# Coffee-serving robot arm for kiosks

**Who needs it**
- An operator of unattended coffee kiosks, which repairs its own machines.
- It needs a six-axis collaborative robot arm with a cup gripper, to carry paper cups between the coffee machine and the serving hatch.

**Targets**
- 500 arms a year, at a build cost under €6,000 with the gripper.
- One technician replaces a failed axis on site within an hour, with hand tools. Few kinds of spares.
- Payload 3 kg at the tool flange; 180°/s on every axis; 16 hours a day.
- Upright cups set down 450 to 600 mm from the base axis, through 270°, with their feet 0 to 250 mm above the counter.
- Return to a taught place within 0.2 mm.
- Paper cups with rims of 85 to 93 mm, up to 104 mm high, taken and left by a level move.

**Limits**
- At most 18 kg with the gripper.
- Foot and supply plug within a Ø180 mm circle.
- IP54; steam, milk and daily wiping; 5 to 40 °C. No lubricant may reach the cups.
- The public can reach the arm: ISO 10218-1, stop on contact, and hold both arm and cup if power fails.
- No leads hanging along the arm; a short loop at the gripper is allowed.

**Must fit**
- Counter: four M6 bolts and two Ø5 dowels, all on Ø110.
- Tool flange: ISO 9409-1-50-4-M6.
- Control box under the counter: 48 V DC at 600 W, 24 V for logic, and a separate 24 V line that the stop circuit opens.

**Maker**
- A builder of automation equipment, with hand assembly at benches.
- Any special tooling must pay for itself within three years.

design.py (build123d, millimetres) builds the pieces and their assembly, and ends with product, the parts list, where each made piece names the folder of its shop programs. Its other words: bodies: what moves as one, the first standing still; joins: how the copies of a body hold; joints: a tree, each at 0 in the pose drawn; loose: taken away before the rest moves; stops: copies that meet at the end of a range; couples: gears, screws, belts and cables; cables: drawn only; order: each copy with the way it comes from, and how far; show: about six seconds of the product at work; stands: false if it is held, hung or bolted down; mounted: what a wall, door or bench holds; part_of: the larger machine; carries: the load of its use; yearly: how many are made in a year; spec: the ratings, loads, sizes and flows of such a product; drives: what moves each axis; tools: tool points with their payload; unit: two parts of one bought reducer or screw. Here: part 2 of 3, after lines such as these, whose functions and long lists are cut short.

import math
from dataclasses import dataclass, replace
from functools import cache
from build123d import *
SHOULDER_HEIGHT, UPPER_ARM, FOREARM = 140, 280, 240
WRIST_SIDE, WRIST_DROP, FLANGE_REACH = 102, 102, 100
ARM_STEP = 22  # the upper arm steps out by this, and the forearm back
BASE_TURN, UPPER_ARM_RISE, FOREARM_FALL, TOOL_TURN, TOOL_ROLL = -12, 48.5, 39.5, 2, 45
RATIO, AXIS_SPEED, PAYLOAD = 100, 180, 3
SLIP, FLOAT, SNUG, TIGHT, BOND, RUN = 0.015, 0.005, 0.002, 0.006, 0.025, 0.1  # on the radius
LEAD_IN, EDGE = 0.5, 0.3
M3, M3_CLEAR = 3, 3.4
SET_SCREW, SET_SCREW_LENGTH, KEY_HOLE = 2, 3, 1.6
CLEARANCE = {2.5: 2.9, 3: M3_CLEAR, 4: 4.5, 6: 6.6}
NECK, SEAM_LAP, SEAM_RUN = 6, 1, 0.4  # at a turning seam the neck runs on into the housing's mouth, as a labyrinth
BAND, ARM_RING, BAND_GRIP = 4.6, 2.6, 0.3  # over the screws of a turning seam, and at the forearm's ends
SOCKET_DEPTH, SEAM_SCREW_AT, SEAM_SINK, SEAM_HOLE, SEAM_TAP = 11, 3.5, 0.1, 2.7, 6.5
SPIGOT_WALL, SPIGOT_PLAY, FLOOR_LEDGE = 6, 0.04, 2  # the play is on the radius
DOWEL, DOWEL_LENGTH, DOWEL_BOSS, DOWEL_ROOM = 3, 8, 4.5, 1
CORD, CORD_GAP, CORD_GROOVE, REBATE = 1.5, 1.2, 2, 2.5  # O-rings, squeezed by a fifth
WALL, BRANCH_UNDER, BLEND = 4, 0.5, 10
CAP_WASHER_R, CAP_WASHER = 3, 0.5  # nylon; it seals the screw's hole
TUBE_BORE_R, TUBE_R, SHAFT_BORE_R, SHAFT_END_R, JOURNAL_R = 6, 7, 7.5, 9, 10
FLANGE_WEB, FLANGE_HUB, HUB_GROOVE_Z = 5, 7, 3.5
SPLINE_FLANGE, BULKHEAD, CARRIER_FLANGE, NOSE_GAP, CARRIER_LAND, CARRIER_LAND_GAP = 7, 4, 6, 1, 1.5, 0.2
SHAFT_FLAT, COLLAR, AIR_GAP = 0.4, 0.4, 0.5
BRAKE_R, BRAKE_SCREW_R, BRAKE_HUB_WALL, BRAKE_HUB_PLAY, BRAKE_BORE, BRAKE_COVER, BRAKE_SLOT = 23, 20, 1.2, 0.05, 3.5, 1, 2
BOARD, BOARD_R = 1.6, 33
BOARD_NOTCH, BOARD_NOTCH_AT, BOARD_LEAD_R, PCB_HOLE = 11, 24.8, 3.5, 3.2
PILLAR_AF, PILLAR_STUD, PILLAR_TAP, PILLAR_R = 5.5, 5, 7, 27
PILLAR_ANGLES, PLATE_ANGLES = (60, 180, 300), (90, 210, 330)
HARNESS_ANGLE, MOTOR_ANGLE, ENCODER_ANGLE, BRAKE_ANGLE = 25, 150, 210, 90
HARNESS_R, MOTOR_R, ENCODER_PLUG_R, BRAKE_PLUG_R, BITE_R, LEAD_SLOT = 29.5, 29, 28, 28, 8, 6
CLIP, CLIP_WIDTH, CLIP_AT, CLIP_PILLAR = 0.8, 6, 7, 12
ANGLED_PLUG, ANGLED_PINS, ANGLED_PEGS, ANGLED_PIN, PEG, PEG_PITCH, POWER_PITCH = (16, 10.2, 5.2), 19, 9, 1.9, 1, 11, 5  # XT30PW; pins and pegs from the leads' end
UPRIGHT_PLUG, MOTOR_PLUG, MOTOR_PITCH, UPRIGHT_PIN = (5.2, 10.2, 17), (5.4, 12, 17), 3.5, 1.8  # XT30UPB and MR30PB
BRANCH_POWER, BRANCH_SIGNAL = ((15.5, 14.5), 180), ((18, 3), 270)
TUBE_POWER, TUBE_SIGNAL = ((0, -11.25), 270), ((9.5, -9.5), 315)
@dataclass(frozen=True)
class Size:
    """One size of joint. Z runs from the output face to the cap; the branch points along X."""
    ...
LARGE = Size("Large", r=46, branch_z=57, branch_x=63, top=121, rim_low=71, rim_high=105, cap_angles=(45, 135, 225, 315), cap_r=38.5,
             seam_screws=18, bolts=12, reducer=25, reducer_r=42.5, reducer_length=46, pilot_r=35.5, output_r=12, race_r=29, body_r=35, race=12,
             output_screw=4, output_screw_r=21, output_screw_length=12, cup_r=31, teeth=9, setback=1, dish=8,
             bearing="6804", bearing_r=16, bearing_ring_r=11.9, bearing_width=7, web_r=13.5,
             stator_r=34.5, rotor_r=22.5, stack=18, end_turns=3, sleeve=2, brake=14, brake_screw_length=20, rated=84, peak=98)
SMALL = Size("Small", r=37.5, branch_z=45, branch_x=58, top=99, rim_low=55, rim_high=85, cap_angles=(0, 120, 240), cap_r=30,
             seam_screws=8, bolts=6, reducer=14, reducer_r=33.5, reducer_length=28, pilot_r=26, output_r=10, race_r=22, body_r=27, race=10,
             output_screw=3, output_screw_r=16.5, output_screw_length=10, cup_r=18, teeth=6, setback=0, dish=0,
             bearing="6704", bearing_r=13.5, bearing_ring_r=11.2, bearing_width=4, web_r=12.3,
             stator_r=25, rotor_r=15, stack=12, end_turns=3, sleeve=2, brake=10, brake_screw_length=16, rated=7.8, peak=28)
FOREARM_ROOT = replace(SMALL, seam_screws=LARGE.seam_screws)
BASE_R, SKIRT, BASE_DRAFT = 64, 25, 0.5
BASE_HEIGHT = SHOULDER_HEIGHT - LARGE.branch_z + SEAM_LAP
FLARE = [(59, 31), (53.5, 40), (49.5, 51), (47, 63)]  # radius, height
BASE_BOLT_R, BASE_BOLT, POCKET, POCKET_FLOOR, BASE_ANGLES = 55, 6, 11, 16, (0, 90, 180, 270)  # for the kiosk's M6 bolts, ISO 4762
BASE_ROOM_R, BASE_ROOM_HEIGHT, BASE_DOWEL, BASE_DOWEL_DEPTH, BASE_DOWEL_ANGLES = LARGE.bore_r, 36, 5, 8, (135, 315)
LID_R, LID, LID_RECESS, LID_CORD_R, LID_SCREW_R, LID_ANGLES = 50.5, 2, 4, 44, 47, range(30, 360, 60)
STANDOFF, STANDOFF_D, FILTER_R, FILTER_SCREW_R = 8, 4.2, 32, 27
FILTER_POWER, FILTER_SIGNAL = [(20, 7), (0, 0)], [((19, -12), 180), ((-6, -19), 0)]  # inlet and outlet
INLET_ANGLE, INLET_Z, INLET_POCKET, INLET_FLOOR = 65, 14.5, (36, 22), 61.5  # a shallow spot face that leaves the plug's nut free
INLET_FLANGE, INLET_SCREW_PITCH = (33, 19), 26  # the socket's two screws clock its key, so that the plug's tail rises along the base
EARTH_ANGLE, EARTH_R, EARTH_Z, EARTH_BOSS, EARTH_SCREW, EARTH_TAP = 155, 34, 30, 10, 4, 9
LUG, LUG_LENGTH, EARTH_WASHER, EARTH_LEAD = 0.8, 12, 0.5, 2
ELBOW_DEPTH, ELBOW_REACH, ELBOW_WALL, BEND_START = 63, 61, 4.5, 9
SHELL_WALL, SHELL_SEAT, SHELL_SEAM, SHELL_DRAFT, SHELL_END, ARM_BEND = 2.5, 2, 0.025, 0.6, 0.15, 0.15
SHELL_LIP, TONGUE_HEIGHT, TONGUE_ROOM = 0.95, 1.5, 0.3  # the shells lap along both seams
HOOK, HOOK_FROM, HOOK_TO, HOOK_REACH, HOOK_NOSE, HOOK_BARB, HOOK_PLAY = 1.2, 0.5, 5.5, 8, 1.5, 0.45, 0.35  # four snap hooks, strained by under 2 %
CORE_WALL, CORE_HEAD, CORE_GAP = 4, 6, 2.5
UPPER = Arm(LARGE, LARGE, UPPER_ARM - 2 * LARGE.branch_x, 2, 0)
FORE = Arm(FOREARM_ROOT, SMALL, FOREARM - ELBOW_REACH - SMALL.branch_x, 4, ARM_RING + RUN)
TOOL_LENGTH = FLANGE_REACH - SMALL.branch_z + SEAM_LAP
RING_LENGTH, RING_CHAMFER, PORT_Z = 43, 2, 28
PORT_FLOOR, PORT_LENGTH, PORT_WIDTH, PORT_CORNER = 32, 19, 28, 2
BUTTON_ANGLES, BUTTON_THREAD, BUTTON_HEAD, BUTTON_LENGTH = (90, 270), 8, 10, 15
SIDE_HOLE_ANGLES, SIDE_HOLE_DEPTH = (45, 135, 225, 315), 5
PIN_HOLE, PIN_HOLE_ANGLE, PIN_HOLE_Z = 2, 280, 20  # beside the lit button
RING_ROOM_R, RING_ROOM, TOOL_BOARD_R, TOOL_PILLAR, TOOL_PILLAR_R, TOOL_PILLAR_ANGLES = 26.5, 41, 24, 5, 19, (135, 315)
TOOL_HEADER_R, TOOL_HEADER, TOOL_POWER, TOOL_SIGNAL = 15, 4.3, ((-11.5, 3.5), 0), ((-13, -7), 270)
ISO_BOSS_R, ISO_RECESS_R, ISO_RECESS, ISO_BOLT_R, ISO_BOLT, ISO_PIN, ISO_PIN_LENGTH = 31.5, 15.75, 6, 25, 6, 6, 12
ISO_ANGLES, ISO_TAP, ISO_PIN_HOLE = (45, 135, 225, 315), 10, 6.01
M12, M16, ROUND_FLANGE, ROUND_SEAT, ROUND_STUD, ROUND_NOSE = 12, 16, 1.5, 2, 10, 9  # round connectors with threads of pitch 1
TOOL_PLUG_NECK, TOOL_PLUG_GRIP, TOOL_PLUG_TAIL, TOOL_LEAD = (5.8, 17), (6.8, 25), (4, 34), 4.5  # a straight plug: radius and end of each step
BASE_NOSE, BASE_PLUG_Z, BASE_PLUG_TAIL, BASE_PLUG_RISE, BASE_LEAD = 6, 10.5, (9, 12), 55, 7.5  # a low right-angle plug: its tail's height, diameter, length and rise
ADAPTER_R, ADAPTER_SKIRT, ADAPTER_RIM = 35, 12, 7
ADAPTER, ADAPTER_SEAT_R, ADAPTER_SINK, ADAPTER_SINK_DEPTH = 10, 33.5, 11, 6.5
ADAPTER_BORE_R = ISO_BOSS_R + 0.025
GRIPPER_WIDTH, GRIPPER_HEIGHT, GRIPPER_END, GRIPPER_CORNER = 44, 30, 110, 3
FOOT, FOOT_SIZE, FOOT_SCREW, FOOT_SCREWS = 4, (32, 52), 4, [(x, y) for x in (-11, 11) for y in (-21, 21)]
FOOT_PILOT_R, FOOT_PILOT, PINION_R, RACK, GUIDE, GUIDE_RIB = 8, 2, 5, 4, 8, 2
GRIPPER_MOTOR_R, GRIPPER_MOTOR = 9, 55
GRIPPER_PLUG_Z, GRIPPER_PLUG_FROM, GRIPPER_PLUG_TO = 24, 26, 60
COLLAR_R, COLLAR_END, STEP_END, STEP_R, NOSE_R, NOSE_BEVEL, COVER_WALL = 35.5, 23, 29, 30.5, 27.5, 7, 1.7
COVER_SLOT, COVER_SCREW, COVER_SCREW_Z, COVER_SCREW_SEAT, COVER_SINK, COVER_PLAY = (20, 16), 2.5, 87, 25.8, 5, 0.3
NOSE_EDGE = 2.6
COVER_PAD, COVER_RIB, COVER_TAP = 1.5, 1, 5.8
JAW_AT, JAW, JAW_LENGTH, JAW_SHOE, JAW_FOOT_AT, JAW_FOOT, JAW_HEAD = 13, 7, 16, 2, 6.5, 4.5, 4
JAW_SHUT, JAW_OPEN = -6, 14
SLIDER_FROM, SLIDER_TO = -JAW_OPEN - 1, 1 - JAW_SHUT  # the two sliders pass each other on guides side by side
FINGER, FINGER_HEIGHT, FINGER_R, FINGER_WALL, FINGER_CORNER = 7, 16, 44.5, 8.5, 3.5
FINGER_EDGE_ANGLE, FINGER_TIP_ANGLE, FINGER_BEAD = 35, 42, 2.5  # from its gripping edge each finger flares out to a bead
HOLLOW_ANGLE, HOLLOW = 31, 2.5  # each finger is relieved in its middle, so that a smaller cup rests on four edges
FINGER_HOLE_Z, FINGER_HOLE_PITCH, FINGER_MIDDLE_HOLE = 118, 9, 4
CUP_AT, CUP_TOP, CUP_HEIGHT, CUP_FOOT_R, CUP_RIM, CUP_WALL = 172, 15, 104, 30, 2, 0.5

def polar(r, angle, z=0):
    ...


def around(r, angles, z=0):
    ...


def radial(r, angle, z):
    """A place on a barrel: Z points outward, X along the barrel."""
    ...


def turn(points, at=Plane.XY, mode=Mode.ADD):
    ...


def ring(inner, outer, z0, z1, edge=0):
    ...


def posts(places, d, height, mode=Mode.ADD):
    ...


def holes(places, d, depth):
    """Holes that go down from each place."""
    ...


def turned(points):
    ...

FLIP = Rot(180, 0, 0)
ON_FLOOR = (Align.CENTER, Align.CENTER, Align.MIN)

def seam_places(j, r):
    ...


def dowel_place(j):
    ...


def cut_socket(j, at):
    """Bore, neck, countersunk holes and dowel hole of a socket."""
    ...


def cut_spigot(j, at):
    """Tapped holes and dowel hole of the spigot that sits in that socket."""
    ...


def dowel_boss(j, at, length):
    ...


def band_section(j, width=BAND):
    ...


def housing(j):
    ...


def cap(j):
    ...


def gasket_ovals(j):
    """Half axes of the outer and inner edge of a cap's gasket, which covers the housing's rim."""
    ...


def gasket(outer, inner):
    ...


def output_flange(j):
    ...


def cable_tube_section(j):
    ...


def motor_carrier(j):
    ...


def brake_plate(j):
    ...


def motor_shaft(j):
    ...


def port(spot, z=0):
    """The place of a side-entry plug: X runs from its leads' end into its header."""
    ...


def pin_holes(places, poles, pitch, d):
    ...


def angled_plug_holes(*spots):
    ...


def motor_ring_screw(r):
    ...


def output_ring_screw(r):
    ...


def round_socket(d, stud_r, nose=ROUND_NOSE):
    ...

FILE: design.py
def tool_socket():
    return turned(round_socket(M12, M12 / 2))


def inlet_screws(z=0):
    return [Pos(0, side * INLET_SCREW_PITCH / 2, z) for side in (1, -1)]


def base_socket():
    with BuildPart() as piece:
        turn(round_socket(M16, M16 / 2 - RUN, BASE_NOSE))
        with BuildSketch():
            SlotOverall(*INLET_FLANGE, rotation=90)
        extrude(amount=ROUND_SEAT)
        holes(inlet_screws(ROUND_SEAT), M3_CLEAR, ROUND_SEAT)
    return piece.part


def base_plug():
    """A coupling ring under a low moulded head; its lead leaves along X."""
    (tail_d, tail), r, start = BASE_PLUG_TAIL, M16 / 2 + ROUND_FLANGE - 0.3, ROUND_SEAT + LEAD_IN
    top = BASE_PLUG_Z + tail_d / 2
    with BuildPart() as piece:
        turn([(M16 / 2, start), (r, start, EDGE), (r, BASE_NOSE + LEAD_IN, EDGE), (r - 2, BASE_NOSE + LEAD_IN), (r - 3, top, 2), (0, top), (0, BASE_NOSE), (M16 / 2, BASE_NOSE)])
        turn([(0, 0), (tail_d / 2 - EDGE, 0), (BASE_LEAD / 2 + EDGE, tail), (0, tail)], Plane((0, 0, BASE_PLUG_Z), z_dir=(1, 0, 0)))
    return piece.part


def tool_plug_nut():
    return turned(ring(M12 / 2, M12 / 2 + ROUND_FLANGE - 0.3, 3, ROUND_NOSE + 1))


def tool_plug():
    (neck_r, neck), (grip_r, grip), (tail_r, tail) = TOOL_PLUG_NECK, TOOL_PLUG_GRIP, TOOL_PLUG_TAIL
    return turned([(0, ROUND_NOSE), (M12 / 2, ROUND_NOSE), (M12 / 2, ROUND_NOSE + 1), (neck_r, ROUND_NOSE + 1), (neck_r, neck), (grip_r, neck, LEAD_IN), (grip_r, grip, 1.5),
                   (tail_r + LEAD_IN, grip), (tail_r, tail, LEAD_IN), (0, tail)])


def push_button():
    return turned([(0, -BUTTON_LENGTH), (BUTTON_THREAD / 2 - 1, -BUTTON_LENGTH), (BUTTON_THREAD / 2 - 1, -10), (BUTTON_THREAD / 2, -10), (BUTTON_THREAD / 2, 0),
                   (BUTTON_HEAD / 2, 0), (BUTTON_HEAD / 2, 1.2, LEAD_IN), (0, 1.2)])


# Base

BASE_SOCKET = Plane.XY.offset(BASE_HEIGHT)
INLET = radial(INLET_FLOOR, INLET_ANGLE, INLET_Z)
EARTH = around(EARTH_R, [EARTH_ANGLE], EARTH_Z)[0] * FLIP


@cache
def bell():
    """The base as cast, up to its neck."""
    skirt, neck = (BASE_R - BASE_DRAFT, SKIRT), (LARGE.branch_r, BASE_HEIGHT - NECK)
    with BuildPart() as body:
        with BuildSketch(Plane.XZ) as outline:
            with BuildLine():
                Polyline(neck, (0, neck[1]), (0, 0), (BASE_R, 0), skirt)
                Spline(skirt, *FLARE, neck)
            make_face()
            fillet(outline.vertices().sort_by_distance(skirt)[0], 5)
        revolve(axis=Axis.Z)
    return body.part


def base_room_section():
    return [(0, 0), (BASE_ROOM_R, 0), (BASE_ROOM_R - 1, BASE_ROOM_HEIGHT), (LARGE.throat_r + 1, BASE_HEIGHT - 24),
            (LARGE.socket_r - SPIGOT_WALL, BASE_HEIGHT - 18), (LARGE.socket_r - SPIGOT_WALL - 0.5, BASE_HEIGHT), (0, BASE_HEIGHT)]


def earth_boss():
    """A rib down the inner wall, as cast; its end is spot-faced for the earth lug."""
    with BuildPart() as boss:
        with BuildSketch(Plane(EARTH).offset(1.5)):
            with Locations((EARTH_BOSS / 2, 0)):
                SlotCenterToCenter(EARTH_BOSS, EARTH_BOSS)
        extrude(amount=-(BASE_HEIGHT - SOCKET_DEPTH - EARTH_TAP - EARTH_Z))
        add(turned(base_room_section()), mode=Mode.INTERSECT)
    return boss.part


@cache
def make_base():
    with BuildPart() as piece:
        add(bell())
        chamfer(piece.edges().filter_by(GeomType.CIRCLE).sort_by(Axis.Z)[0], LEAD_IN)
        turn(ring(0, LARGE.branch_r, BASE_HEIGHT - NECK, BASE_HEIGHT))
        turn(base_room_section(), mode=Mode.SUBTRACT)
        add(earth_boss())
        posts([EARTH], POCKET, EARTH_BOSS / 2, Mode.SUBTRACT)
        holes([EARTH], EARTH_SCREW, EARTH_TAP)
        turn([(0, 0), (LID_R + LEAD_IN, 0), (LID_R, LEAD_IN), (LID_R, LID_RECESS), (0, LID_RECESS)], mode=Mode.SUBTRACT)
        turn(ring(0, LID_CORD_R, LID_RECESS, LID_RECESS + CORD_GAP), mode=Mode.SUBTRACT)
        cut_socket(LARGE, BASE_SOCKET)
        posts(around(BASE_BOLT_R, BASE_ANGLES, POCKET_FLOOR), POCKET, BASE_HEIGHT, Mode.SUBTRACT)
        posts(around(BASE_BOLT_R, BASE_ANGLES), CLEARANCE[BASE_BOLT], POCKET_FLOOR, Mode.SUBTRACT)
        posts(around(BASE_BOLT_R, BASE_DOWEL_ANGLES), BASE_DOWEL, BASE_DOWEL_DEPTH, Mode.SUBTRACT)
        posts(around(LID_SCREW_R, LID_ANGLES, LID_RECESS), M3, PILLAR_TAP, Mode.SUBTRACT)
        with BuildSketch(Plane(INLET)):
            SlotOverall(*INLET_POCKET, rotation=90)
        extrude(amount=BASE_R - INLET_FLOOR, mode=Mode.SUBTRACT)
        holes([INLET], M16, INLET_FLOOR - BASE_ROOM_R + 3)
        holes([INLET * w for w in inlet_screws()], M3, PILLAR_TAP)
    return piece.part


FILTER_ANGLES = [INLET_ANGLE + a for a in PILLAR_ANGLES]
LID_PLAY = 0.3


def make_base_lid():
    with BuildPart() as piece:
        with BuildSketch():
            Circle(LID_R - LID_PLAY)
            with Locations(*around(LID_SCREW_R, LID_ANGLES)):
                Circle(M3_CLEAR / 2, mode=Mode.SUBTRACT)
            with Locations(*around(FILTER_SCREW_R, FILTER_ANGLES)):
                Circle(STANDOFF_D / 2, mode=Mode.SUBTRACT)
        extrude(amount=LID)
    return piece.part


def make_filter_board():
    with BuildPart() as piece:
        with BuildSketch():
            Circle(FILTER_R)
            with Locations(*around(FILTER_SCREW_R, PILLAR_ANGLES)):
                Circle(PCB_HOLE / 2, mode=Mode.SUBTRACT)
            pin_holes(FILTER_POWER, 2, POWER_PITCH, UPRIGHT_PIN)
        extrude(amount=BOARD)
    return piece.part


# Upper arm and forearm

def step_share(t):
    """How much of its step the arm has made: it runs straight, with a short bend at each end."""
    if t > 0.5:
        return 1 - step_share(1 - t)
    return (t * t / (2 * ARM_BEND) if t < ARM_BEND else t - ARM_BEND / 2) / (1 - ARM_BEND)


def arm_rows(arm, inset, z0, z1, count=21):
    """Centre x, height and radius of the arm's sections, so far inside its skin."""
    rows = []
    for k in range(count):
        z = z0 + (z1 - z0) * k / (count - 1)
        t = min(max(z / arm.length, 0), 1)
        rows.append((ARM_STEP * step_share(t), z, arm.size.branch_r - arm.waist * math.sin(math.pi * t) ** 2 - inset))
    return rows


def arm_ends(arm):
    """Size and place of the two sockets that hold the arm."""
    return (arm.root, Plane.XY), (arm.size, Plane((ARM_STEP, 0, arm.length), x_dir=(1, 0, 0), z_dir=(0, 0, -1)))


def arm_tube(arm, inset, z0, z1):
    return Solid.make_loft([Wire.make_circle(r, Plane((x, 0, z))) for x, z, r in arm_rows(arm, inset, z0, z1)])


def core_end_section(j):
    inside = j.socket_r - SPIGOT_WALL
    return [(inside, -SOCKET_DEPTH, EDGE), (j.spigot_r, -SOCKET_DEPTH, LEAD_IN), (j.spigot_r, CORE_HEAD), (inside, CORE_HEAD)]


@cache
def core_middle(arm):
    """The core between its spigots: outside, and the room inside."""
    z0, z1 = CORE_HEAD, arm.length - CORE_HEAD
    return arm_tube(arm, SHELL_WALL + CORE_GAP, z0, z1), arm_tube(arm, SHELL_WALL + CORE_GAP + CORE_WALL, z0, z1)


@cache
def arm_core(arm):
    outside, room = core_middle(arm)
    with BuildPart() as piece:
        add(outside)
        add(room, mode=Mode.SUBTRACT)
        for j, end in arm_ends(arm):
            turn(core_end_section(j), end)
            cut_spigot(j, end)
    return piece.part


def half_body(arm, side, inset, foot, *steps):
    """One half of the arm, longer than it is. Its arc runs so far inside the skin, down to y = foot; from there it steps on, by (inset, y), to a flat face."""
    def outline(x, z, r):
        edge = [(math.sqrt((r - inset) ** 2 - foot ** 2), foot), *[(r - step, y) for step, y in steps]]
        corners = [(x + u, side * y, z) for u, y in edge] + [(x - u, side * y, z) for u, y in edge[::-1]]
        return Wire([Edge.make_three_point_arc(corners[-1], (x, side * (r - inset), z), corners[0]), *map(Edge.make_line, corners, corners[1:])])

    return Solid.make_loft([outline(*row) for row in arm_rows(arm, 0, -NECK - 1, arm.length + NECK + 1, 31)])


def leaning(z, angle, way=1):
    """A plane across the arm that leans along it, by that angle, as y rises."""
    return Plane((0, 0, z), z_dir=(0, -way * math.tan(math.radians(angle)), way))


def both_ends(arm):
    return Location(), Pos(ARM_STEP, 0, arm.length) * Rot(0, 180, 0)


@cache
def shell_bodies(arm, side):
    """The outside, with drafted ends, and the room inside. The front shell has the tongue, the back shell its rebate."""
    tongue, rebate = SHELL_LIP + RUN, TONGUE_HEIGHT + TONGUE_ROOM
    with BuildPart() as outside:
        add(half_body(arm, side, 0, SHELL_SEAM, *([(tongue, SHELL_SEAM), (tongue, -rebate)] if side > 0 else [])))
        split(bisect_by=Plane((0, -side * TONGUE_HEIGHT, 0), z_dir=(0, side, 0)), keep=Keep.TOP)
        for end in both_ends(arm):
            split(bisect_by=Plane(end * leaning(arm.shell_z, side * SHELL_DRAFT).location), keep=Keep.TOP)
    edge = (0, (SHELL_WALL, -2 * TONGUE_HEIGHT)) if side > 0 else (rebate, (SHELL_LIP, rebate), (SHELL_LIP, -TONGUE_HEIGHT))
    return outside.part, half_body(arm, side, SHELL_WALL, *edge)


def below_seam(r, depth):
    return math.sqrt(r * r - depth * depth), -depth


def seat_end(side):
    return leaning(HOOK_TO if side > 0 else CORE_HEAD, side * SHELL_DRAFT, -1)


def shell_seat(arm, side):
    """The bore at one end of a shell, which sits on the neck; in a back shell, with the two grooves for the hooks."""
    start, length = CORE_HEAD + 1, 3 * NECK
    floor, mouth, top, bottom = arm.seat_r + HOOK_BARB + RUN, arm.seat_r - 1, HOOK_REACH - RUN, HOOK_REACH + HOOK_NOSE + EDGE
    with BuildPart() as seat:
        turn([(0, start), (arm.seat_r - RUN, start), (arm.seat_r - RUN + length * math.tan(math.radians(SHELL_DRAFT)), start - length), (0, start - length)], Plane.XY.rotated((0, 0, -90 * side)))
        if side < 0:
            with BuildSketch(Plane.XY.offset(start)):
                Polygon(below_seam(mouth, top), below_seam(mouth, bottom), below_seam(floor, bottom), below_seam(floor, top), align=None)
                mirror(about=Plane.YZ)
            extrude(amount=-length, taper=-SHELL_DRAFT)
        split(bisect_by=seat_end(side), keep=Keep.TOP)
    return seat.part


def hooks(arm):
    """The two hooks at one end of a front shell. Each runs out of the wall, passes the core, and springs into the back shell's groove."""
    outer, barb, tip, root = arm.seat_r - HOOK_PLAY, arm.seat_r + HOOK_BARB, HOOK_REACH + HOOK_NOSE, -TONGUE_HEIGHT - RUN
    inner, clear = outer - HOOK, arm.size.socket_r + 2 * RUN
    with BuildPart() as pair:
        with BuildSketch(Plane.XY.offset(CORE_HEAD)):
            Polygon(below_seam(barb, -HOOK_REACH), (inner, 0), (clear, -HOOK_REACH), (clear, -tip), below_seam(arm.seat_r, tip),
                    below_seam(barb, HOOK_REACH + LEAD_IN), below_seam(barb, HOOK_REACH), below_seam(outer, HOOK_REACH), (outer, root), (barb, root), align=None)
        extrude(amount=HOOK_FROM - CORE_HEAD, taper=SHELL_DRAFT)
        split(bisect_by=seat_end(1), keep=Keep.TOP)
        mirror(about=Plane.YZ)
    return pair.part


def arm_shell(arm, side):
    """It covers the necks and screws of both seams."""
    outside, room = shell_bodies(arm, side)
    with BuildPart() as piece:
        add(outside)
        add(room, mode=Mode.SUBTRACT)
        with Locations(*both_ends(arm)):
            add(shell_seat(arm, side), mode=Mode.SUBTRACT)
            if side > 0:
                add(hooks(arm))
    return piece.part


# Elbow

ELBOW_ENDS = ((LARGE, Plane.XY), (FOREARM_ROOT, Plane((-ELBOW_REACH, 0, -ELBOW_DEPTH), x_dir=(0, 0, -1), z_dir=(-1, 0, 0))))


def elbow_section(t, inset):
    """Plane and radius of the bend's section, from t = 0 behind the large neck to 1 behind the small one."""
    c, s, end = 1 - math.cos(t * math.pi / 2), math.sin(t * math.pi / 2), BEND_START - ELBOW_REACH
    back, throat = (Vector(way * LARGE.branch_r + (end - way * LARGE.branch_r) * c, 0, -BEND_START + (BEND_START - ELBOW_DEPTH - way * SMALL.branch_r) * s) for way in (1, -1))
    across = back - throat
    return Plane((back + throat) / 2, x_dir=across, z_dir=across.cross(Vector(0, 1, 0))), across.length / 2 - inset


@cache
def elbow_bodies():
    """The bend's outside, and its room with both throats."""
    steps, ledge = 8, LARGE.branch_r - LARGE.throat_r
    outside, room = ([Wire.make_circle(r, plane) for plane, r in (elbow_section(k / steps, inset(k)) for k in range(steps + 1))]
                     for inset in (lambda k: 0, lambda k: ledge - (ledge - ELBOW_WALL) * math.sin(math.pi * k / steps)))
    with BuildPart() as hollow:
        add(Solid.make_loft(room))
        for j, end in ELBOW_ENDS:
            turn(ring(0, j.throat_r + 0.5, -BEND_START, 0), end)
            add(dowel_boss(j, end, SOCKET_DEPTH + DOWEL_LENGTH), mode=Mode.SUBTRACT)
    return Solid.make_loft(outside), hollow.part


@cache
def make_elbow():
    outside, room = elbow_bodies()
    with BuildPart() as piece:
        add(outside)
        for j, end in ELBOW_ENDS:
            turn(ring(0, j.branch_r, -BEND_START, 0), end)
        add(room, mode=Mode.SUBTRACT)
        for j, end in ELBOW_ENDS:
            cut_socket(j, end)
    return piece.part


# Tool ring: its socket's face at z = 0, the flange face below, the tool port toward X

PORT = radial(PORT_FLOOR, 0, -PORT_Z)


def tool_ring_section():
    j, face = SMALL, -TOOL_LENGTH
    return [(0, face + ISO_RECESS), (ISO_RECESS_R, face + ISO_RECESS), (ISO_RECESS_R, face, LEAD_IN), (ISO_BOSS_R - SLIP, face, LEAD_IN), (ISO_BOSS_R - SLIP, -RING_LENGTH),
            (j.r, -RING_LENGTH, RING_CHAMFER), (j.r, -NECK, 0.7), (j.neck_r, -NECK), (j.neck_r, 0), (j.socket_r, 0, LEAD_IN), (j.socket_r, -SOCKET_DEPTH),
            (RING_ROOM_R, -SOCKET_DEPTH), (RING_ROOM_R, -RING_ROOM), (0, -RING_ROOM)]


@cache
def make_tool_ring():
    j = SMALL
    with BuildPart() as piece:
        turn(tool_ring_section())
        cut_socket(j, Plane.XY)
        with BuildSketch(Plane(PORT)):
            RectangleRounded(PORT_LENGTH, PORT_WIDTH, PORT_CORNER)
        extrude(amount=j.r, mode=Mode.SUBTRACT)
        holes([PORT], M12, ROUND_STUD)
        holes([radial(j.r, a, -PORT_Z) for a in BUTTON_ANGLES], BUTTON_THREAD, j.r - RING_ROOM_R + 1)
        holes([radial(j.r, a, -PORT_Z) for a in SIDE_HOLE_ANGLES], M3, SIDE_HOLE_DEPTH)
        holes([radial(j.r, PIN_HOLE_ANGLE, -PIN_HOLE_Z)], PIN_HOLE, SIDE_HOLE_DEPTH)
        holes(around(TOOL_PILLAR_R, TOOL_PILLAR_ANGLES, -RING_ROOM), M3, PILLAR_STUD + 1)
        posts(around(ISO_BOLT_R, ISO_ANGLES, -TOOL_LENGTH), ISO_BOLT, ISO_TAP, Mode.SUBTRACT)
        posts(around(ISO_BOLT_R, [0], -TOOL_LENGTH), ISO_PIN_HOLE, ISO_PIN_LENGTH / 2 + DOWEL_ROOM, Mode.SUBTRACT)
    return piece.part

def make_tool_board():
    with BuildPart() as piece:
        with BuildSketch():
            Circle(TOOL_BOARD_R)
            with Locations(*around(TOOL_PILLAR_R, TOOL_PILLAR_ANGLES)):
                Circle(PCB_HOLE / 2, mode=Mode.SUBTRACT)
            angled_plug_holes(TOOL_POWER)
        extrude(amount=BOARD)
    return piece.part


# Gripper

PIN_ANGLE = 90 + TOOL_ROLL
ADAPTER_ANGLES = [PIN_ANGLE + a for a in ISO_ANGLES]
COVER_START = ADAPTER_RIM - ADAPTER_SKIRT


def adapter_section():
    return [(FOOT_PILOT_R, 0, EDGE), (ADAPTER_BORE_R, 0), (ADAPTER_BORE_R, -ADAPTER_SKIRT, LEAD_IN), (ADAPTER_R, -ADAPTER_SKIRT, LEAD_IN), (ADAPTER_R, COVER_START),
            (ADAPTER_SEAT_R, COVER_START), (ADAPTER_SEAT_R, ADAPTER, LEAD_IN), (FOOT_PILOT_R, ADAPTER, LEAD_IN)]


def make_gripper_adapter():
    with BuildPart() as piece:
        turn(adapter_section())
        with Locations(*around(ISO_BOLT_R, ADAPTER_ANGLES, ADAPTER)):
            CounterBoreHole(CLEARANCE[ISO_BOLT] / 2, ADAPTER_SINK / 2, ADAPTER_SINK_DEPTH, depth=ADAPTER)
        holes(around(ISO_BOLT_R, [PIN_ANGLE], ADAPTER), ISO_PIN - 0.02, ADAPTER)
        holes([Pos(x, y, ADAPTER) for x, y in FOOT_SCREWS], FOOT_SCREW, ADAPTER)
    return piece.part


GRIPPER_PORT = radial(GRIPPER_PLUG_FROM, 180, GRIPPER_PLUG_Z)
COVER_ANGLES = (90, 270)
RACK_Z = GRIPPER_END - GUIDE - RACK
MOTOR_Z = RACK_Z - 3 - GRIPPER_MOTOR


def gripper_body():
    with BuildPart() as piece:
        with BuildSketch(Plane.XY.offset(ADAPTER)):
            RectangleRounded(GRIPPER_WIDTH, GRIPPER_HEIGHT, GRIPPER_CORNER)
        extrude(amount=GRIPPER_END - ADAPTER)
        with BuildSketch(Plane.XY.offset(ADAPTER)):
            RectangleRounded(*FOOT_SIZE, 5)
        extrude(amount=FOOT)
        turn(ring(0, FOOT_PILOT_R - SLIP, ADAPTER - FOOT_PILOT, ADAPTER + 1, EDGE))
        holes([Pos(x, y, ADAPTER + FOOT) for x, y in FOOT_SCREWS], CLEARANCE[FOOT_SCREW], FOOT)
        posts([GRIPPER_PORT * Pos(0, 0, -5)], M12, 5 + 6)
        holes([radial(GRIPPER_HEIGHT / 2, a, COVER_SCREW_Z) for a in COVER_ANGLES], COVER_SCREW, COVER_TAP)
        # Rooms for the motor, the racks and the jaws' guides
        posts([Pos(0, 0, MOTOR_Z)], 2 * GRIPPER_MOTOR_R, GRIPPER_MOTOR, Mode.SUBTRACT)
        posts([Pos(0, 0, MOTOR_Z)], 2 * (2 + RUN), RACK_Z - MOTOR_Z, Mode.SUBTRACT)
        run, lane = 2 * (SLIDER_TO + JAW_OPEN), PINION_R + RACK - GUIDE_RIB / 2
        with Locations((0, 0, RACK_Z - RUN)):
            Box(run, 2 * (PINION_R + RACK + RUN), RACK + 2 * RUN, align=ON_FLOOR, mode=Mode.SUBTRACT)
        with Locations(*[(0, side * (GUIDE_RIB + lane) / 2, RACK_Z) for side in (1, -1)]):
            Box(run, lane + 2 * RUN, GUIDE + RACK, align=ON_FLOOR, mode=Mode.SUBTRACT)
    return piece.part


def gripper_pinion():
    return turned([(0, RACK_Z - 3), (2, RACK_Z - 3), (2, RACK_Z), (PINION_R - RUN, RACK_Z), (PINION_R - RUN, RACK_Z + RACK), (0, RACK_Z + RACK)])


def finger_holes(x, way):
    """Two corners of the finger seat's square of holes, on a face that looks along X."""
    half = FINGER_HOLE_PITCH / 2
    return [Plane((x, s * way * half, FINGER_HOLE_Z - s * half), z_dir=(1, 0, 0)).location for s in (1, -1)]


def gripper_jaw():
    """Rack, slider, shoe, foot with its two screw heads, and the finger's seat."""
    def block(x0, x1, y0, y1, z0, z1):
        with Locations((x0, y0, z0)):
            Box(x1 - x0, y1 - y0, z1 - z0, align=Align.MIN)

    face, half, outside = GRIPPER_END + LEAD_IN, FINGER_HEIGHT / 2, PINION_R + RACK
    with BuildPart() as piece:
        block(SLIDER_FROM, SLIDER_TO, PINION_R, outside, RACK_Z, RACK_Z + RACK + 2 * RUN)
        block(SLIDER_FROM, SLIDER_TO, GUIDE_RIB / 2, outside, RACK_Z + RACK + 2 * RUN, GRIPPER_END)
        block(0, SLIDER_TO, GUIDE_RIB / 2, half, GRIPPER_END, face)
        block(0, JAW_AT, GUIDE_RIB / 2, half, face, face + JAW_SHOE)
        block(JAW_FOOT_AT, JAW_AT, -half, half, face + JAW_SHOE + LEAD_IN, face + JAW_FOOT)
        block(JAW_AT, JAW_AT + JAW, -half, half, face, face + JAW_LENGTH)
        heads = [Pos((JAW_FOOT_AT + JAW_AT) / 2, side * FINGER_HOLE_PITCH / 2, face + JAW_FOOT) for side in (1, -1)]
        posts(heads, JAW_HEAD, JAW_HEAD / 2)
        holes([head * Pos(0, 0, JAW_HEAD / 2) for head in heads], JAW_HEAD / 2, 1)
        holes(finger_holes(JAW_AT + JAW, 1) + finger_holes(JAW_AT + JAW, -1), M3, JAW)
    return piece.part


def gripper_plug():
    length = GRIPPER_PLUG_TO - GRIPPER_PLUG_FROM
    with BuildPart() as piece:
        turn([(M12 / 2, 1), (7.4, 1, EDGE), (7.4, 9, LEAD_IN), (5.5, 9), (5.5, 22), (4.2, 25), (4.2, length, LEAD_IN), (0, length), (0, 6), (M12 / 2, 6)])
        with Locations((0, 0, length - 3)):  # the lead's clamp, and the heads of its two screws
            Box(14, 4, 4)
        posts([Plane((side * 5.3, 2, length - 3), z_dir=(0, 1, 0)).location for side in (1, -1)], 3, 1.3)
    return piece.part


def cover_body(inset):
    """Collar, step, taper and bevelled nose of the cover, so far inside its outer face."""
    half, lean = GRIPPER_HEIGHT / 2 + COVER_PLAY + COVER_WALL, (COLLAR_END - COVER_START) * math.tan(math.radians(SHELL_DRAFT))
    with BuildPart() as body:
        turn([(0, COVER_START), (COLLAR_R - inset, COVER_START), (COLLAR_R - lean - inset, COLLAR_END - inset / 2), (STEP_R - inset, STEP_END - inset / 2),
              (NOSE_R - inset, GRIPPER_END - inset), (0, GRIPPER_END - inset)])
        fillet([e for e in body.edges().filter_by(GeomType.CIRCLE) if COLLAR_END - 2 < e.center().Z < STEP_END + 1], 4)
        for side in (1, -1):
            split(bisect_by=Plane((0, side * half, GRIPPER_END), z_dir=(0, side * NOSE_BEVEL, NOSE_R - half)).offset(-inset), keep=Keep.BOTTOM)
        fillet([e for e in body.edges() if e.bounding_box().min.Z > COVER_SCREW_Z], NOSE_EDGE - inset)
    return body.part


@cache
def cover_room():
    """The inside, with the nose's opening; each screw has a pad, and two ribs that stand on the gripper."""
    start, gap = COVER_SCREW_Z - COVER_SINK, COVER_SINK / 2
    with BuildPart() as room:
        add(cover_body(COVER_WALL))
        with BuildSketch(Plane.XY.offset(GRIPPER_END)):
            RectangleRounded(GRIPPER_WIDTH + 2 * COVER_PLAY, GRIPPER_HEIGHT + 2 * COVER_PLAY, GRIPPER_CORNER)
        extrude(amount=start - GRIPPER_END, taper=-SHELL_DRAFT)
        for place in around(0, COVER_ANGLES, start):
            foot, pad, wall = GRIPPER_HEIGHT / 2 + 0.25, COVER_SCREW_SEAT - COVER_PAD, COLLAR_R
            side = [(pad, gap), (foot, gap), (foot, gap + COVER_RIB), (wall, gap + COVER_RIB)]
            with BuildSketch(Plane(place)):
                Polygon(*side[::-1], *[(x, -y) for x, y in side], align=None)
            extrude(amount=GRIPPER_END - start + 1, taper=-SHELL_DRAFT, mode=Mode.SUBTRACT)
    return room.part


def cover_openings(length):
    """The two screw wells and the plug's slot."""
    well = turned([(0, -WALL), (CLEARANCE[COVER_SCREW] / 2, -WALL), (CLEARANCE[COVER_SCREW] / 2, 0), (COVER_SINK / 2, 0), (COVER_SINK / 2 + length / 50, length), (0, length)])
    with BuildPart() as slot:
        with BuildSketch(Plane(GRIPPER_PORT).offset(-2)):
            SlotOverall(*COVER_SLOT)
        extrude(amount=length, taper=-SHELL_DRAFT)
    return [radial(COVER_SCREW_SEAT, a, COVER_SCREW_Z) * well for a in COVER_ANGLES] + [slot.part]


def make_gripper_cover():
    with BuildPart() as piece:
        add(cover_body(0))
        add([cover_room(), *cover_openings(COLLAR_R)], mode=Mode.SUBTRACT)
    return piece.part


FINGER_ROOT = JAW_AT + JAW


def finger_outline():
    """The finger seen from above: X out from the gripper's middle, Y along the tool."""
    def round_cup(r, angle):
        return polar(r, angle) + Vector(0, CUP_AT)

    start, outer, outside = GRIPPER_END + LEAD_IN, FINGER_R + FINGER_WALL, FINGER_ROOT + FINGER
    throat, heel = (round_cup(r, -math.degrees(math.acos(x / r))) for r, x in ((FINGER_R, FINGER_ROOT), (outer, outside)))
    edge, bead = round_cup(FINGER_R, FINGER_EDGE_ANGLE), round_cup(outer, FINGER_TIP_ANGLE)
    flare = math.asin(FINGER_BEAD / (bead - edge).length)
    hollow = round_cup(FINGER_R, HOLLOW_ANGLE), round_cup(FINGER_R + HOLLOW, 0), round_cup(FINGER_R, -HOLLOW_ANGLE)
    with BuildSketch() as outline:
        with BuildLine():
            Polyline(throat, (FINGER_ROOT, start), (outside, start), heel)
            RadiusArc(heel, bead, -outer)
            Polyline(bead, edge + (bead - edge).rotate(Axis.Z, math.degrees(flare)) * math.cos(flare), edge)
            RadiusArc(edge, hollow[0], FINGER_R)
            ThreePointArc(*hollow)
            RadiusArc(hollow[2], throat, FINGER_R)
        make_face()
        with Locations(bead):
            Circle(FINGER_BEAD)
        for corner in (heel, bead + polar(FINGER_BEAD, FINGER_TIP_ANGLE - 90)):
            fillet(outline.vertices().sort_by_distance(corner)[0], FINGER_CORNER)
    return outline.sketch


@cache
def make_finger():
    with BuildPart() as piece:
        extrude(Plane.XZ.offset(-FINGER_HEIGHT / 2) * finger_outline(), amount=FINGER_HEIGHT, dir=(0, -1, 0))
        outside = FINGER_ROOT + FINGER
        holes(finger_holes(outside, 1) + finger_holes(outside, -1), M3_CLEAR, FINGER)
        holes([radial(outside, 0, FINGER_HOLE_Z)], FINGER_MIDDLE_HOLE, FINGER)
    return piece.part


def cup_radius(z):
    """The cup's outside at a height above the gripper's axis; the fingers' upper edge carries it."""
    foot = CUP_TOP - CUP_HEIGHT
    return CUP_FOOT_R + (FINGER_R - CUP_FOOT_R) * (z - foot) / (FINGER_HEIGHT / 2 - foot)


def paper_cup():
    foot, lip = CUP_TOP - CUP_HEIGHT, CUP_TOP - CUP_RIM
    rim = cup_radius(lip) - CUP_WALL
    return turned([(0, foot + 5), (cup_radius(foot + 5) - CUP_WALL, foot + 5), (CUP_FOOT_R - CUP_WALL, foot), (CUP_FOOT_R, foot), (cup_radius(lip), lip), (rim + CUP_RIM, lip, 0.8),
                   (rim + CUP_RIM, CUP_TOP, 0.8), (rim, CUP_TOP, 0.8), (rim, lip), (cup_radius(foot + 5.5) - CUP_WALL, foot + 5.5), (0, foot + 5.5)])


# The pieces that come in two sizes or two hands

def make_large_housing():
    return housing(LARGE)


def make_small_housing():
    return housing(SMALL)


def make_large_cap():
    return cap(LARGE)


def make_small_cap():
    return cap(SMALL)


def make_large_gasket():
    return gasket(*gasket_ovals(LARGE))


def make_small_gasket():
    return gasket(*gasket_ovals(SMALL))


def make_large_output_flange():
    return output_flange(LARGE)


def make_small_output_flange():
    return output_flange(SMALL)


def make_large_cable_tube():
    return turned(cable_tube_section(LARGE))


def make_small_cable_tube():
    return turned(cable_tube_section(SMALL))


def make_large_motor_carrier():
    return motor_carrier(LARGE)


def make_small_motor_carrier():
    return motor_carrier(SMALL)


def make_large_motor_shaft():
    return motor_shaft(LARGE)


def make_small_motor_shaft():
    return motor_shaft(SMALL)


def make_large_brake_plate():
    return brake_plate(LARGE)


def make_small_brake_plate():
    return brake_plate(SMALL)


def make_large_band():
    return turned(band_section(LARGE))


def make_small_band():
    return turned(band_section(SMALL))


def make_forearm_ring():
    return turned(band_section(SMALL, ARM_RING))


def make_upper_arm_core():
    return arm_core(UPPER)


def make_forearm_core():
    return arm_core(FORE)


def make_upper_arm_front_shell():
    return arm_shell(UPPER, 1)


def make_upper_arm_back_shell():
    return arm_shell(UPPER, -1)


def make_forearm_front_shell():
    return arm_shell(FORE, 1)


def make_forearm_back_shell():
    return arm_shell(FORE, -1)


# The chain of axes, from the counter to the cup

UP, TOOL_AXIS = Vector(0, 0, 1), polar(1, TOOL_TURN)
SIDE = polar(1, BASE_TURN)
AHEAD = SIDE.cross(UP)
UPPER_WAY, FORE_WAY = (AHEAD * math.cos(math.radians(a)) + UP * math.sin(math.radians(a)) for a in (UPPER_ARM_RISE, -FOREARM_FALL))
SHOULDER = UP * SHOULDER_HEIGHT
ELBOW = SHOULDER + UPPER_WAY * UPPER_ARM
WRIST_1 = ELBOW + FORE_WAY * FOREARM
WRIST_2 = WRIST_1 + SIDE * WRIST_SIDE
WRIST_3 = WRIST_2 - UP * WRIST_DROP

J1 = Plane(SHOULDER - UP * LARGE.branch_z, SIDE, UP).location
J2 = Plane(SHOULDER + SIDE * (LARGE.branch_x - SEAM_LAP), UPPER_WAY, SIDE).location
J3 = Plane(ELBOW + SIDE * (LARGE.branch_x - SEAM_LAP + ARM_STEP), -UPPER_WAY, SIDE).location
J4 = Plane(WRIST_1 + SIDE * SMALL.branch_z, -FORE_WAY, -SIDE).location
J5 = Plane(WRIST_2 - UP * SMALL.branch_z, -SIDE, UP).location
J6 = Plane(WRIST_3 + TOOL_AXIS * SMALL.branch_z, UP, -TOOL_AXIS).location
UPPER_AT = J2 * LARGE.branch.location
ELBOW_AT = Plane(ELBOW + SIDE * (LARGE.branch_x + ARM_STEP), -FORE_WAY, SIDE).location
FORE_AT = ELBOW_AT * ELBOW_ENDS[1][1].location
GRIPPER_AT = Plane(WRIST_3 + TOOL_AXIS * FLANGE_REACH, UP.cross(TOOL_AXIS), TOOL_AXIS).location
RING_AT = GRIPPER_AT * Rot(0, 0, PIN_ANGLE) * FLIP * Pos(0, 0, TOOL_LENGTH)
CUP_PLACE = Location(WRIST_3 + TOOL_AXIS * (FLANGE_REACH + CUP_AT))
FILTER_AT = Location((0, 0, LID_RECESS - LID + STANDOFF), (0, 0, INLET_ANGLE))
TOOL_BOARD_AT = RING_AT * Pos(0, 0, TOOL_PILLAR - RING_ROOM)
TOOL_PLUG_AT, BASE_PLUG_AT = RING_AT * PORT, INLET * Rot(0, 0, BASE_PLUG_RISE - 90)
BASE_CLIP_AT = FILTER_AT * Pos(polar(FILTER_SCREW_R, PILLAR_ANGLES[1], BOARD + CLIP_PILLAR))
TOOL_CLIP_AT = TOOL_BOARD_AT * Location(polar(TOOL_PILLAR_R, TOOL_PILLAR_ANGLES[0], BOARD + CLIP_PILLAR), (0, 0, -90))


@dataclass(frozen=True)
class Joint:
    name: str
    size: Size
    at: Location  # its housing
    socket: Location  # the socket that its output flange sits in
    housing: str
    output: str
    axis: Vector
    limits: tuple
    pose: float

    out = property(lambda a: a.socket * Pos(0, 0, -SEAM_LAP))
    rotor = property(lambda a: f"{a.name} rotor")


LINKS = ["base", "shoulder", "upper arm", "forearm", "wrist 1", "wrist 2", "tool"]
JOINTS = [
    Joint("J1", LARGE, J1, BASE_SOCKET.location, "shoulder", "base", UP, (-175, 175), BASE_TURN),
    Joint("J2", LARGE, J2, J1 * LARGE.branch.location, "upper arm", "shoulder", SIDE, (-265, 85), -UPPER_ARM_RISE),
    Joint("J3", LARGE, J3, ELBOW_AT, "upper arm", "forearm", SIDE, (-150, 150), UPPER_ARM_RISE + FOREARM_FALL),
    Joint("J4", SMALL, J4, J5 * SMALL.branch.location, "forearm", "wrist 1", SIDE, (-265, 85), -FOREARM_FALL),
    Joint("J5", SMALL, J5, J6 * SMALL.branch.location, "wrist 1", "wrist 2", UP, (-175, 175), TOOL_TURN - BASE_TURN),
    Joint("J6", SMALL, J6, RING_AT, "wrist 2", "tool", TOOL_AXIS, (-175, 175), TOOL_ROLL),
]


# Where each copy stands, what it moves with, and how it goes in

places, bodies, joins = {}, {name: [] for name in LINKS}, []


def copies(piece, body, *where):
    first = len(places.setdefault(piece, []))
    places[piece] += where
    names = [f"{piece}-{first + k + 1}" for k in range(len(where))]
    bodies.setdefault(body, []).extend(names)
    return names


def way(at, direction=(0, 0, 1)):
    return Vector(direction).transform(Plane(at).reverse_transform, is_direction=True)


def point(at, p=(0, 0, 0)):
    return (at * Pos(*p)).position


def put(names, at=None, direction=(0, 0, 1), travel=130):
    return {"put": names, "from": way(at, direction), "travel": travel} if at else {"put": names}


def opened(names):
    return {"put": names, "in_place": "opened"}


def group(name, *steps):
    return {"group": name, "steps": list(steps)}


def join(kind, host, *others):
    joins.extend([name, host[0], kind] for names in others for name in names)


BACK, FRONT = (0, 0, 1), (0, 0, -1)


def side_plugs(z, power, signal):
    """The side-entry plugs on a board's upper face."""
    return [("Angled harness plug", port(spot, z)) for spot in power] + [("Signal plug", port(spot, z)) for spot in signal]


def under_plugs(j):
    """The upright plugs under a drive board. They stand above the housing's rim, where a hand reaches them with the cap off."""
    return [(piece, around(r, [angle], j.board_z)[0] * FLIP)
            for piece, r, angle in (("Motor plug", MOTOR_R, MOTOR_ANGLE), ("Encoder plug", ENCODER_PLUG_R, ENCODER_ANGLE), ("Brake plug", BRAKE_PLUG_R, BRAKE_ANGLE))]


def build_joint(a):
    """One joint as it leaves the bench, without its cap. It comes apart again in the reverse order, with no bond to break but the rear motor bearing's, and no lead to cut."""
    j, at, out = a.size, a.at, a.out

    def fixed(piece, *where):
        return copies(piece, a.housing, *[at * w for w in where or [Location()]])

    def fast(piece, *where):
        return copies(piece, a.rotor, *[at * w for w in where or [Location()]])

    def slow(piece, *where, frame=out):
        return copies(piece, a.output, *[frame * w for w in where or [Location()]])

    n, seats = j.name, (Pos(0, 0, j.front_bearing_z), Pos(0, 0, j.rear_bearing_z))
    case, carrier, coils, seal = fixed(f"{n} housing"), fixed(f"{n} motor carrier"), fixed(f"{n} stator"), fixed("Lip seal", Pos(0, 0, j.nose_z))
    shaft, magnets = fast(f"{n} motor shaft"), fast(f"{n} rotor")
    inner, outer = fast(f"{n} bearing inner ring", *seats), fixed(f"{n} bearing outer ring", *seats)
    washer, plate = fixed(f"{n} wave washer", seats[1] * Pos(0, 0, j.bearing_width)), fixed(f"{n} brake plate")
    plate_screws = fixed("Plate screw", *around(j.bolt_r, PLATE_ANGLES, j.brake_z))
    brake = fixed(f"{n} brake") + fast(f"{n} brake disc") + fast(f"{n} brake hub")
    brake_screws = fixed(f"{n} brake screw", *around(BRAKE_SCREW_R, PILLAR_ANGLES, j.brake_z + j.brake))
    rings = Pos(0, 0, j.encoder_z)
    on_flat, on_tube = rings * motor_ring_screw(SHAFT_END_R - SHAFT_FLAT - BOND + SET_SCREW_LENGTH), rings * output_ring_screw(TUBE_R + SET_SCREW_LENGTH)
    motor_ring, motor_screw = fast("Motor encoder ring", rings), fast("Set screw", on_flat)
    output_ring, output_screw = slow("Output encoder ring", rings, frame=at), slow("Set screw", on_tube, frame=at)
    tube_bearing = slow("Tube bearing inner ring", Pos(0, 0, j.reader_z)) + fixed("Tube bearing outer ring", Pos(0, 0, j.reader_z))
    pillars = fixed(f"{n} board pillar", *around(PILLAR_R, PILLAR_ANGLES, j.brake_z))
    pillars += fixed(f"{n} cap pillar", *around(j.cap_r, j.cap_angles, j.brake_z))
    generator, nut, flex = fast(f"{n} wave generator"), fast("Generator nut", Pos(0, 0, j.nut_z)), slow(f"{n} flexspline")
    reducer = fixed(f"{n} circular spline") + fixed(f"{n} output bearing outer ring") + slow(f"{n} output bearing inner ring") + flex
    bolts = fixed("Reducer bolt", *[w * FLIP for w in around(j.bolt_r, j.bolt_angles, j.reducer_length - SPLINE_FLANGE)])
    flange, tube, wiper = slow(f"{n} output flange"), slow(f"{n} cable tube"), slow("V-ring", Pos(0, 0, j.nut_z))
    pin = slow("Seam dowel", Pos(0, 0, SEAM_LAP - DOWEL_LENGTH / 2) * dowel_place(j))
    flange_screws = slow(f"{n} output screw", *[w * FLIP for w in around(j.output_screw_r, j.bolt_angles, -FLANGE_WEB)])
    nose_cord, hub_cord = fixed(f"{n} carrier O-ring", Pos(0, 0, j.reducer_length + CORD_GAP / 2)), slow(f"{n} hub O-ring", Pos(0, 0, HUB_GROOVE_Z + CORD_GROOVE / 2))
    outer_seal = fixed(f"{n} face seal")
    reader, bracket, board = (fixed(piece, Pos(0, 0, z)) for piece, z in (("Encoder reader", j.reader_z), ("Encoder bracket", j.bracket_z), ("Drive board", j.board_z)))
    grip, bush = fixed("Harness grommet", Pos(0, 0, j.board_z)), slow("Harness bush", Pos(0, 0, -FLANGE_WEB) * FLIP)
    under = [name for piece, w in under_plugs(j) for name in fixed(piece, w)]
    over = [name for piece, w in side_plugs(j.board_z + BOARD, (BRANCH_POWER, TUBE_POWER), (BRANCH_SIGNAL, TUBE_SIGNAL)) for name in fixed(piece, w)]
    board_screws = fixed("Board screw", *around(PILLAR_R, PILLAR_ANGLES, j.board_z + BOARD))
    join("press", carrier, coils, seal)  # the stator is shrunk in, with the carrier at 130 C
    join("press", shaft, inner, generator)  # the generator's seat is ground in one set-up with the journals
    join("press", output_ring, tube_bearing[:1])
    join("press", case, outer_seal)
    join("press", board, grip)
    join("press", tube, wiper, bush)
    join("glue", shaft, magnets)
    join("glue", plate, outer[1:])  # with a compound that can be undone, under the wave washer's preload, so that the shaft is held both ways
    join("glue", tube, flange)  # in a jig that holds the tube true
    join("glue", bracket, reader)
    join("press", flange, pin)
    join("solder", board, under, over)  # only the header of each is soldered, its plug is pushed in
    couples.append({"follows": a.rotor, "drive": a.name, "ratio": RATIO * round(way(at).dot(a.axis)) * (1 if LINKS.index(a.output) < LINKS.index(a.housing) else -1),
                    "between": generator + flex, "unit": True})
    drives.append({"joint": a.name, "by": coils + magnets, "rated": j.rated, "peak": j.peak, "speed": AXIS_SPEED, "brake": True})
    return group(
        a.name,
        group(f"{a.name} motor",
              group(f"{a.name} shaft", put(shaft), put(magnets, at), put([inner[0], outer[0]], at, FRONT), put([inner[1], outer[1]], at)),
              put(carrier), put(coils, at), put(seal, at, FRONT), put([f"@{a.name} shaft"], at), put(washer, at), put(plate, at), put(plate_screws, at),
              put(brake, at), put(brake_screws, at), put(pillars, at), put(motor_ring, at), put(motor_screw, at * on_flat, travel=15),
              put(generator, at, FRONT), put(nut, at, FRONT), put(nose_cord, at, FRONT)),
        group(f"{a.name} flange", put(flange), put(tube, at), opened(hub_cord), put(wiper, at), put(pin, at, FRONT)),
        group(f"{a.name} encoder ring", put(output_ring), put(output_screw, at * on_tube, travel=15), put(tube_bearing, at)),
        group(f"{a.name} bracket", put(bracket), put(reader, at, FRONT)),
        group(f"{a.name} board", put(board), put(under, at, FRONT), put(over, at)),
        # The reducer slides over its wave generator, and the shaft is turned while the bolts are drawn up, so that the circular spline centres itself.
        # Each encoder ring is slid to the gauge before its set screw is tightened, which holds the reader's gap to 0.05 whatever the stack below adds up to.
        put(case), put([f"@{a.name} motor"], at), put(reducer, at, FRONT), put(bolts, at, FRONT), put(outer_seal, at, FRONT),
        put([f"@{a.name} flange"], at, FRONT), put(flange_screws, at, FRONT), *[put([f"@{a.name} {unit}"], at) for unit in ("encoder ring", "bracket", "board")],
        put(board_screws, at), opened(grip), put(bush, at, FRONT))


def close_seam(unit, side, j, socket, body, host, band=None):
    """A spigot slides into its socket; then the radial screws, and the band that is stretched over them."""
    where = [socket * w for w in seam_places(j, j.neck_r - SEAM_SINK)]
    steps = [put(unit, socket, side, 30), *[put([name], w, travel=15) for name, w in zip(copies("Seam screw", body, *where), where)]]
    if band:
        stretched = copies(band, body, socket * Pos(0, 0, RUN - NECK))
        join("press", [host], stretched)
        steps.append(opened(stretched))
    return steps


def close_cap(a):
    j = a.size
    grip = copies("Branch grommet", a.housing, a.at * Pos(polar(HARNESS_R, HARNESS_ANGLE, j.board_z)))
    seal = copies(f"{j.name} gasket", a.housing, a.at * j.rim.location)
    lid = copies(f"{j.name} cap", a.housing, a.at)
    washers, screws = (copies(piece, a.housing, *[a.at * w for w in around(j.cap_r, j.cap_angles, z)])
                       for piece, z in (("Cap washer", j.seat_z), ("Cap screw", j.seat_z + CAP_WASHER)))
    join("glue", [f"{j.name} housing-{len(places[f'{j.name} cap'])}"], seal)
    return [opened(grip), put(seal, a.at, travel=60), put(lid, a.at, travel=60), put(washers, a.at, travel=20), put(screws, a.at, travel=20)]


def build_arm(name, arm, at):
    core = copies(f"{name} core", name.lower(), at)
    pins = copies("Seam dowel", name.lower(), *[at * end.location * dowel_place(j) * Pos(0, 0, -DOWEL_LENGTH / 2) for j, end in arm_ends(arm)])
    join("press", core, pins)
    return group(name, put(core), put(pins[:1], at, FRONT), put(pins[1:], at))


def close_arm(name, at):
    """The shells sit on the necks at both ends, and the arm's step keeps them from turning. A blade in the seam spreads the back shell off the hooks."""
    front, back = (copies(f"{name} {side} shell", name.lower(), at) for side in ("front", "back"))
    join("snap", back, front)
    return [put(back, at, (0, -1, 0), 60), put(front, at, (0, 1, 0), 60)]


def clip_harness(body, at):
    """A pillar in place of one of a board's screws, with the P-clip that grips the end of a service loop."""
    return [put(copies(piece, body, at * Pos(0, 0, z)), at, travel=20) for piece, z in (("Clip pillar", -CLIP_PILLAR), ("Harness clip", 0), ("Clip screw", 2 * CLIP))]


def build_base():
    """The lid is closed last. Until then it lies beside the open foot, where the inlet's leads and J1's harness reach its board."""
    floor = Location()
    bell_, lid, board = copies("Base", "base", floor), copies("Base lid", "base", Pos(0, 0, LID_RECESS - LID)), copies("Filter board", "base", FILTER_AT)
    standoffs = copies("Standoff", "base", *around(FILTER_SCREW_R, FILTER_ANGLES, LID_RECESS - LID))
    plugs = copies("Harness plug", "base", *[FILTER_AT * Pos(x, y, BOARD) for x, y in FILTER_POWER])
    plugs += copies("Signal plug", "base", *[FILTER_AT * port(spot, BOARD) for spot in FILTER_SIGNAL])
    screws = copies("Filter screw", "base", *[FILTER_AT * w for w in around(FILTER_SCREW_R, PILLAR_ANGLES[::2], BOARD)])
    lid_screws = copies("Lid screw", "base", *[w * FLIP for w in around(LID_SCREW_R, LID_ANGLES, LID_RECESS - LID)])
    inlet = copies("Base socket", "base", INLET), copies("Socket screw", "base", *[INLET * w for w in inlet_screws(ROUND_SEAT)])
    earth = [copies(piece, "base", EARTH * Pos(0, 0, z)) for piece, z in (("Earth lug", 0), ("Earth washer", LUG), ("Earth screw", LUG + EARTH_WASHER))]
    cord = copies("Lid O-ring", "base", Pos(0, 0, LID_RECESS + CORD_GAP / 2))
    join("press", lid, standoffs)  # self-clinching
    join("solder", board, plugs)
    return [group("filter", put(lid), put(standoffs, floor, FRONT), put(board, floor), put(plugs, floor), put(screws, floor), *clip_harness("base", BASE_CLIP_AT)),
            group("base", put(bell_), *[put(names, INLET) for names in inlet], *[put(names, floor, FRONT) for names in earth],
                  *close_seam(["@J1"], BACK, LARGE, JOINTS[0].socket, "base", "Base-1", "Large band"),
                  *[put(names, floor, FRONT) for names in (cord, ["@filter"], lid_screws)]),
            put(["@base"])]


def build_tool_ring():
    at = RING_AT
    ring_, board = copies("Tool ring", "tool", at), copies("Tool board", "tool", TOOL_BOARD_AT)
    pillars = copies("Tool pillar", "tool", *[at * w for w in around(TOOL_PILLAR_R, TOOL_PILLAR_ANGLES, -RING_ROOM)])
    plugs = [name for piece, w in side_plugs(BOARD, [TOOL_POWER], [TOOL_SIGNAL]) for name in copies(piece, "tool", TOOL_BOARD_AT * w)]
    screws = copies("Tool board screw", "tool", *[TOOL_BOARD_AT * w for w in around(TOOL_PILLAR_R, TOOL_PILLAR_ANGLES[1:], BOARD)])
    buttons = [(piece, at * radial(SMALL.r, angle, -PORT_Z)) for piece, angle in zip(("Teach button", "Lit button"), BUTTON_ANGLES)]
    join("solder", board, plugs)
    return group("tool ring", put(ring_), put(pillars, at), put(board, at), put(plugs, at), put(screws, at), *clip_harness("tool", TOOL_CLIP_AT),
                 *[put(copies(piece, "tool", w), w) for piece, w in [("Tool socket", at * PORT), *buttons]])

def build_gripper():
    at = GRIPPER_AT
    adapter, case, cover = (copies(piece, "tool", at) for piece in ("Gripper adapter", "Gripper body", "Gripper cover"))
    pin = copies("Flange pin", "tool", at * around(ISO_BOLT_R, [PIN_ANGLE], -ISO_PIN_LENGTH / 2)[0])
    bolts = copies("Flange bolt", "tool", *[at * w for w in around(ISO_BOLT_R, ADAPTER_ANGLES, ADAPTER - ADAPTER_SINK_DEPTH)])
    screws = copies("Gripper screw", "tool", *[at * Pos(x, y, ADAPTER + FOOT) for x, y in FOOT_SCREWS])
    sides = {"far jaw": at, "near jaw": at * Rot(0, 0, 180)}
    unit = case + copies("Gripper motor", "tool", at * Pos(0, 0, MOTOR_Z)) + copies("Gripper pinion", "pinion", at) + [copies("Gripper jaw", body, w)[0] for body, w in sides.items()]
    join("press", adapter, pin)
    steps = [group("adapter", put(adapter), put(pin, at, FRONT)), put(["@adapter"], at), put(bolts, at), put(unit, at), put(screws, at), put(cover, at)]
    steps += [put(copies("Cover screw", "tool", at * w), at * w, travel=20) for w in (radial(COVER_SCREW_SEAT, a, COVER_SCREW_Z) for a in COVER_ANGLES)]
    for body, w in sides.items():
        steps += [put(copies("Finger", body, w), w, (1, 0, 0), 30),
                  put(copies("Finger screw", body, *[w * hole for hole in finger_holes(FINGER_ROOT + FINGER, 1)]), w, (1, 0, 0), 20)]
    return steps + [put([copies(piece, "tool", w)[0] for piece in pieces], w, travel=30)
                    for pieces, w in ((("Tool plug", "Tool plug nut"), TOOL_PLUG_AT), (("Gripper plug",), at * GRIPPER_PORT))]


couples, drives = [], []
order = [build_joint(a) for a in JOINTS] + [build_arm("Upper arm", UPPER, UPPER_AT), build_arm("Forearm", FORE, FORE_AT), build_tool_ring(), *build_base()]
J3_SOCKET, J4_SOCKET = J3 * LARGE.branch.location, J4 * SMALL.branch.location
for seam in [
        (["@J2"], BACK, LARGE, JOINTS[1].socket, "shoulder", "Large housing-1", "Large band"),
        (["@Upper arm"], BACK, LARGE, UPPER_AT, "upper arm", "Large housing-2"),
        (["@J3"], FRONT, LARGE, J3_SOCKET, "upper arm", "Large housing-3"),
        (copies("Elbow", "forearm", ELBOW_AT), FRONT, LARGE, ELBOW_AT, "forearm", "Elbow-1", "Large band"),
        (["@Forearm"], BACK, FOREARM_ROOT, FORE_AT, "forearm", "Elbow-1", "Forearm ring"),
        (["@J4"], FRONT, SMALL, J4_SOCKET, "forearm", "Small housing-1", "Forearm ring"),
        (["@J5"], FRONT, SMALL, JOINTS[3].socket, "wrist 1", "Small housing-2", "Small band"),
        (["@J6"], FRONT, SMALL, JOINTS[4].socket, "wrist 2", "Small housing-3", "Small band"),
        (["@tool ring"], FRONT, SMALL, RING_AT, "tool", "Tool ring-1", "Tool band")]:
    order += close_seam(*seam)
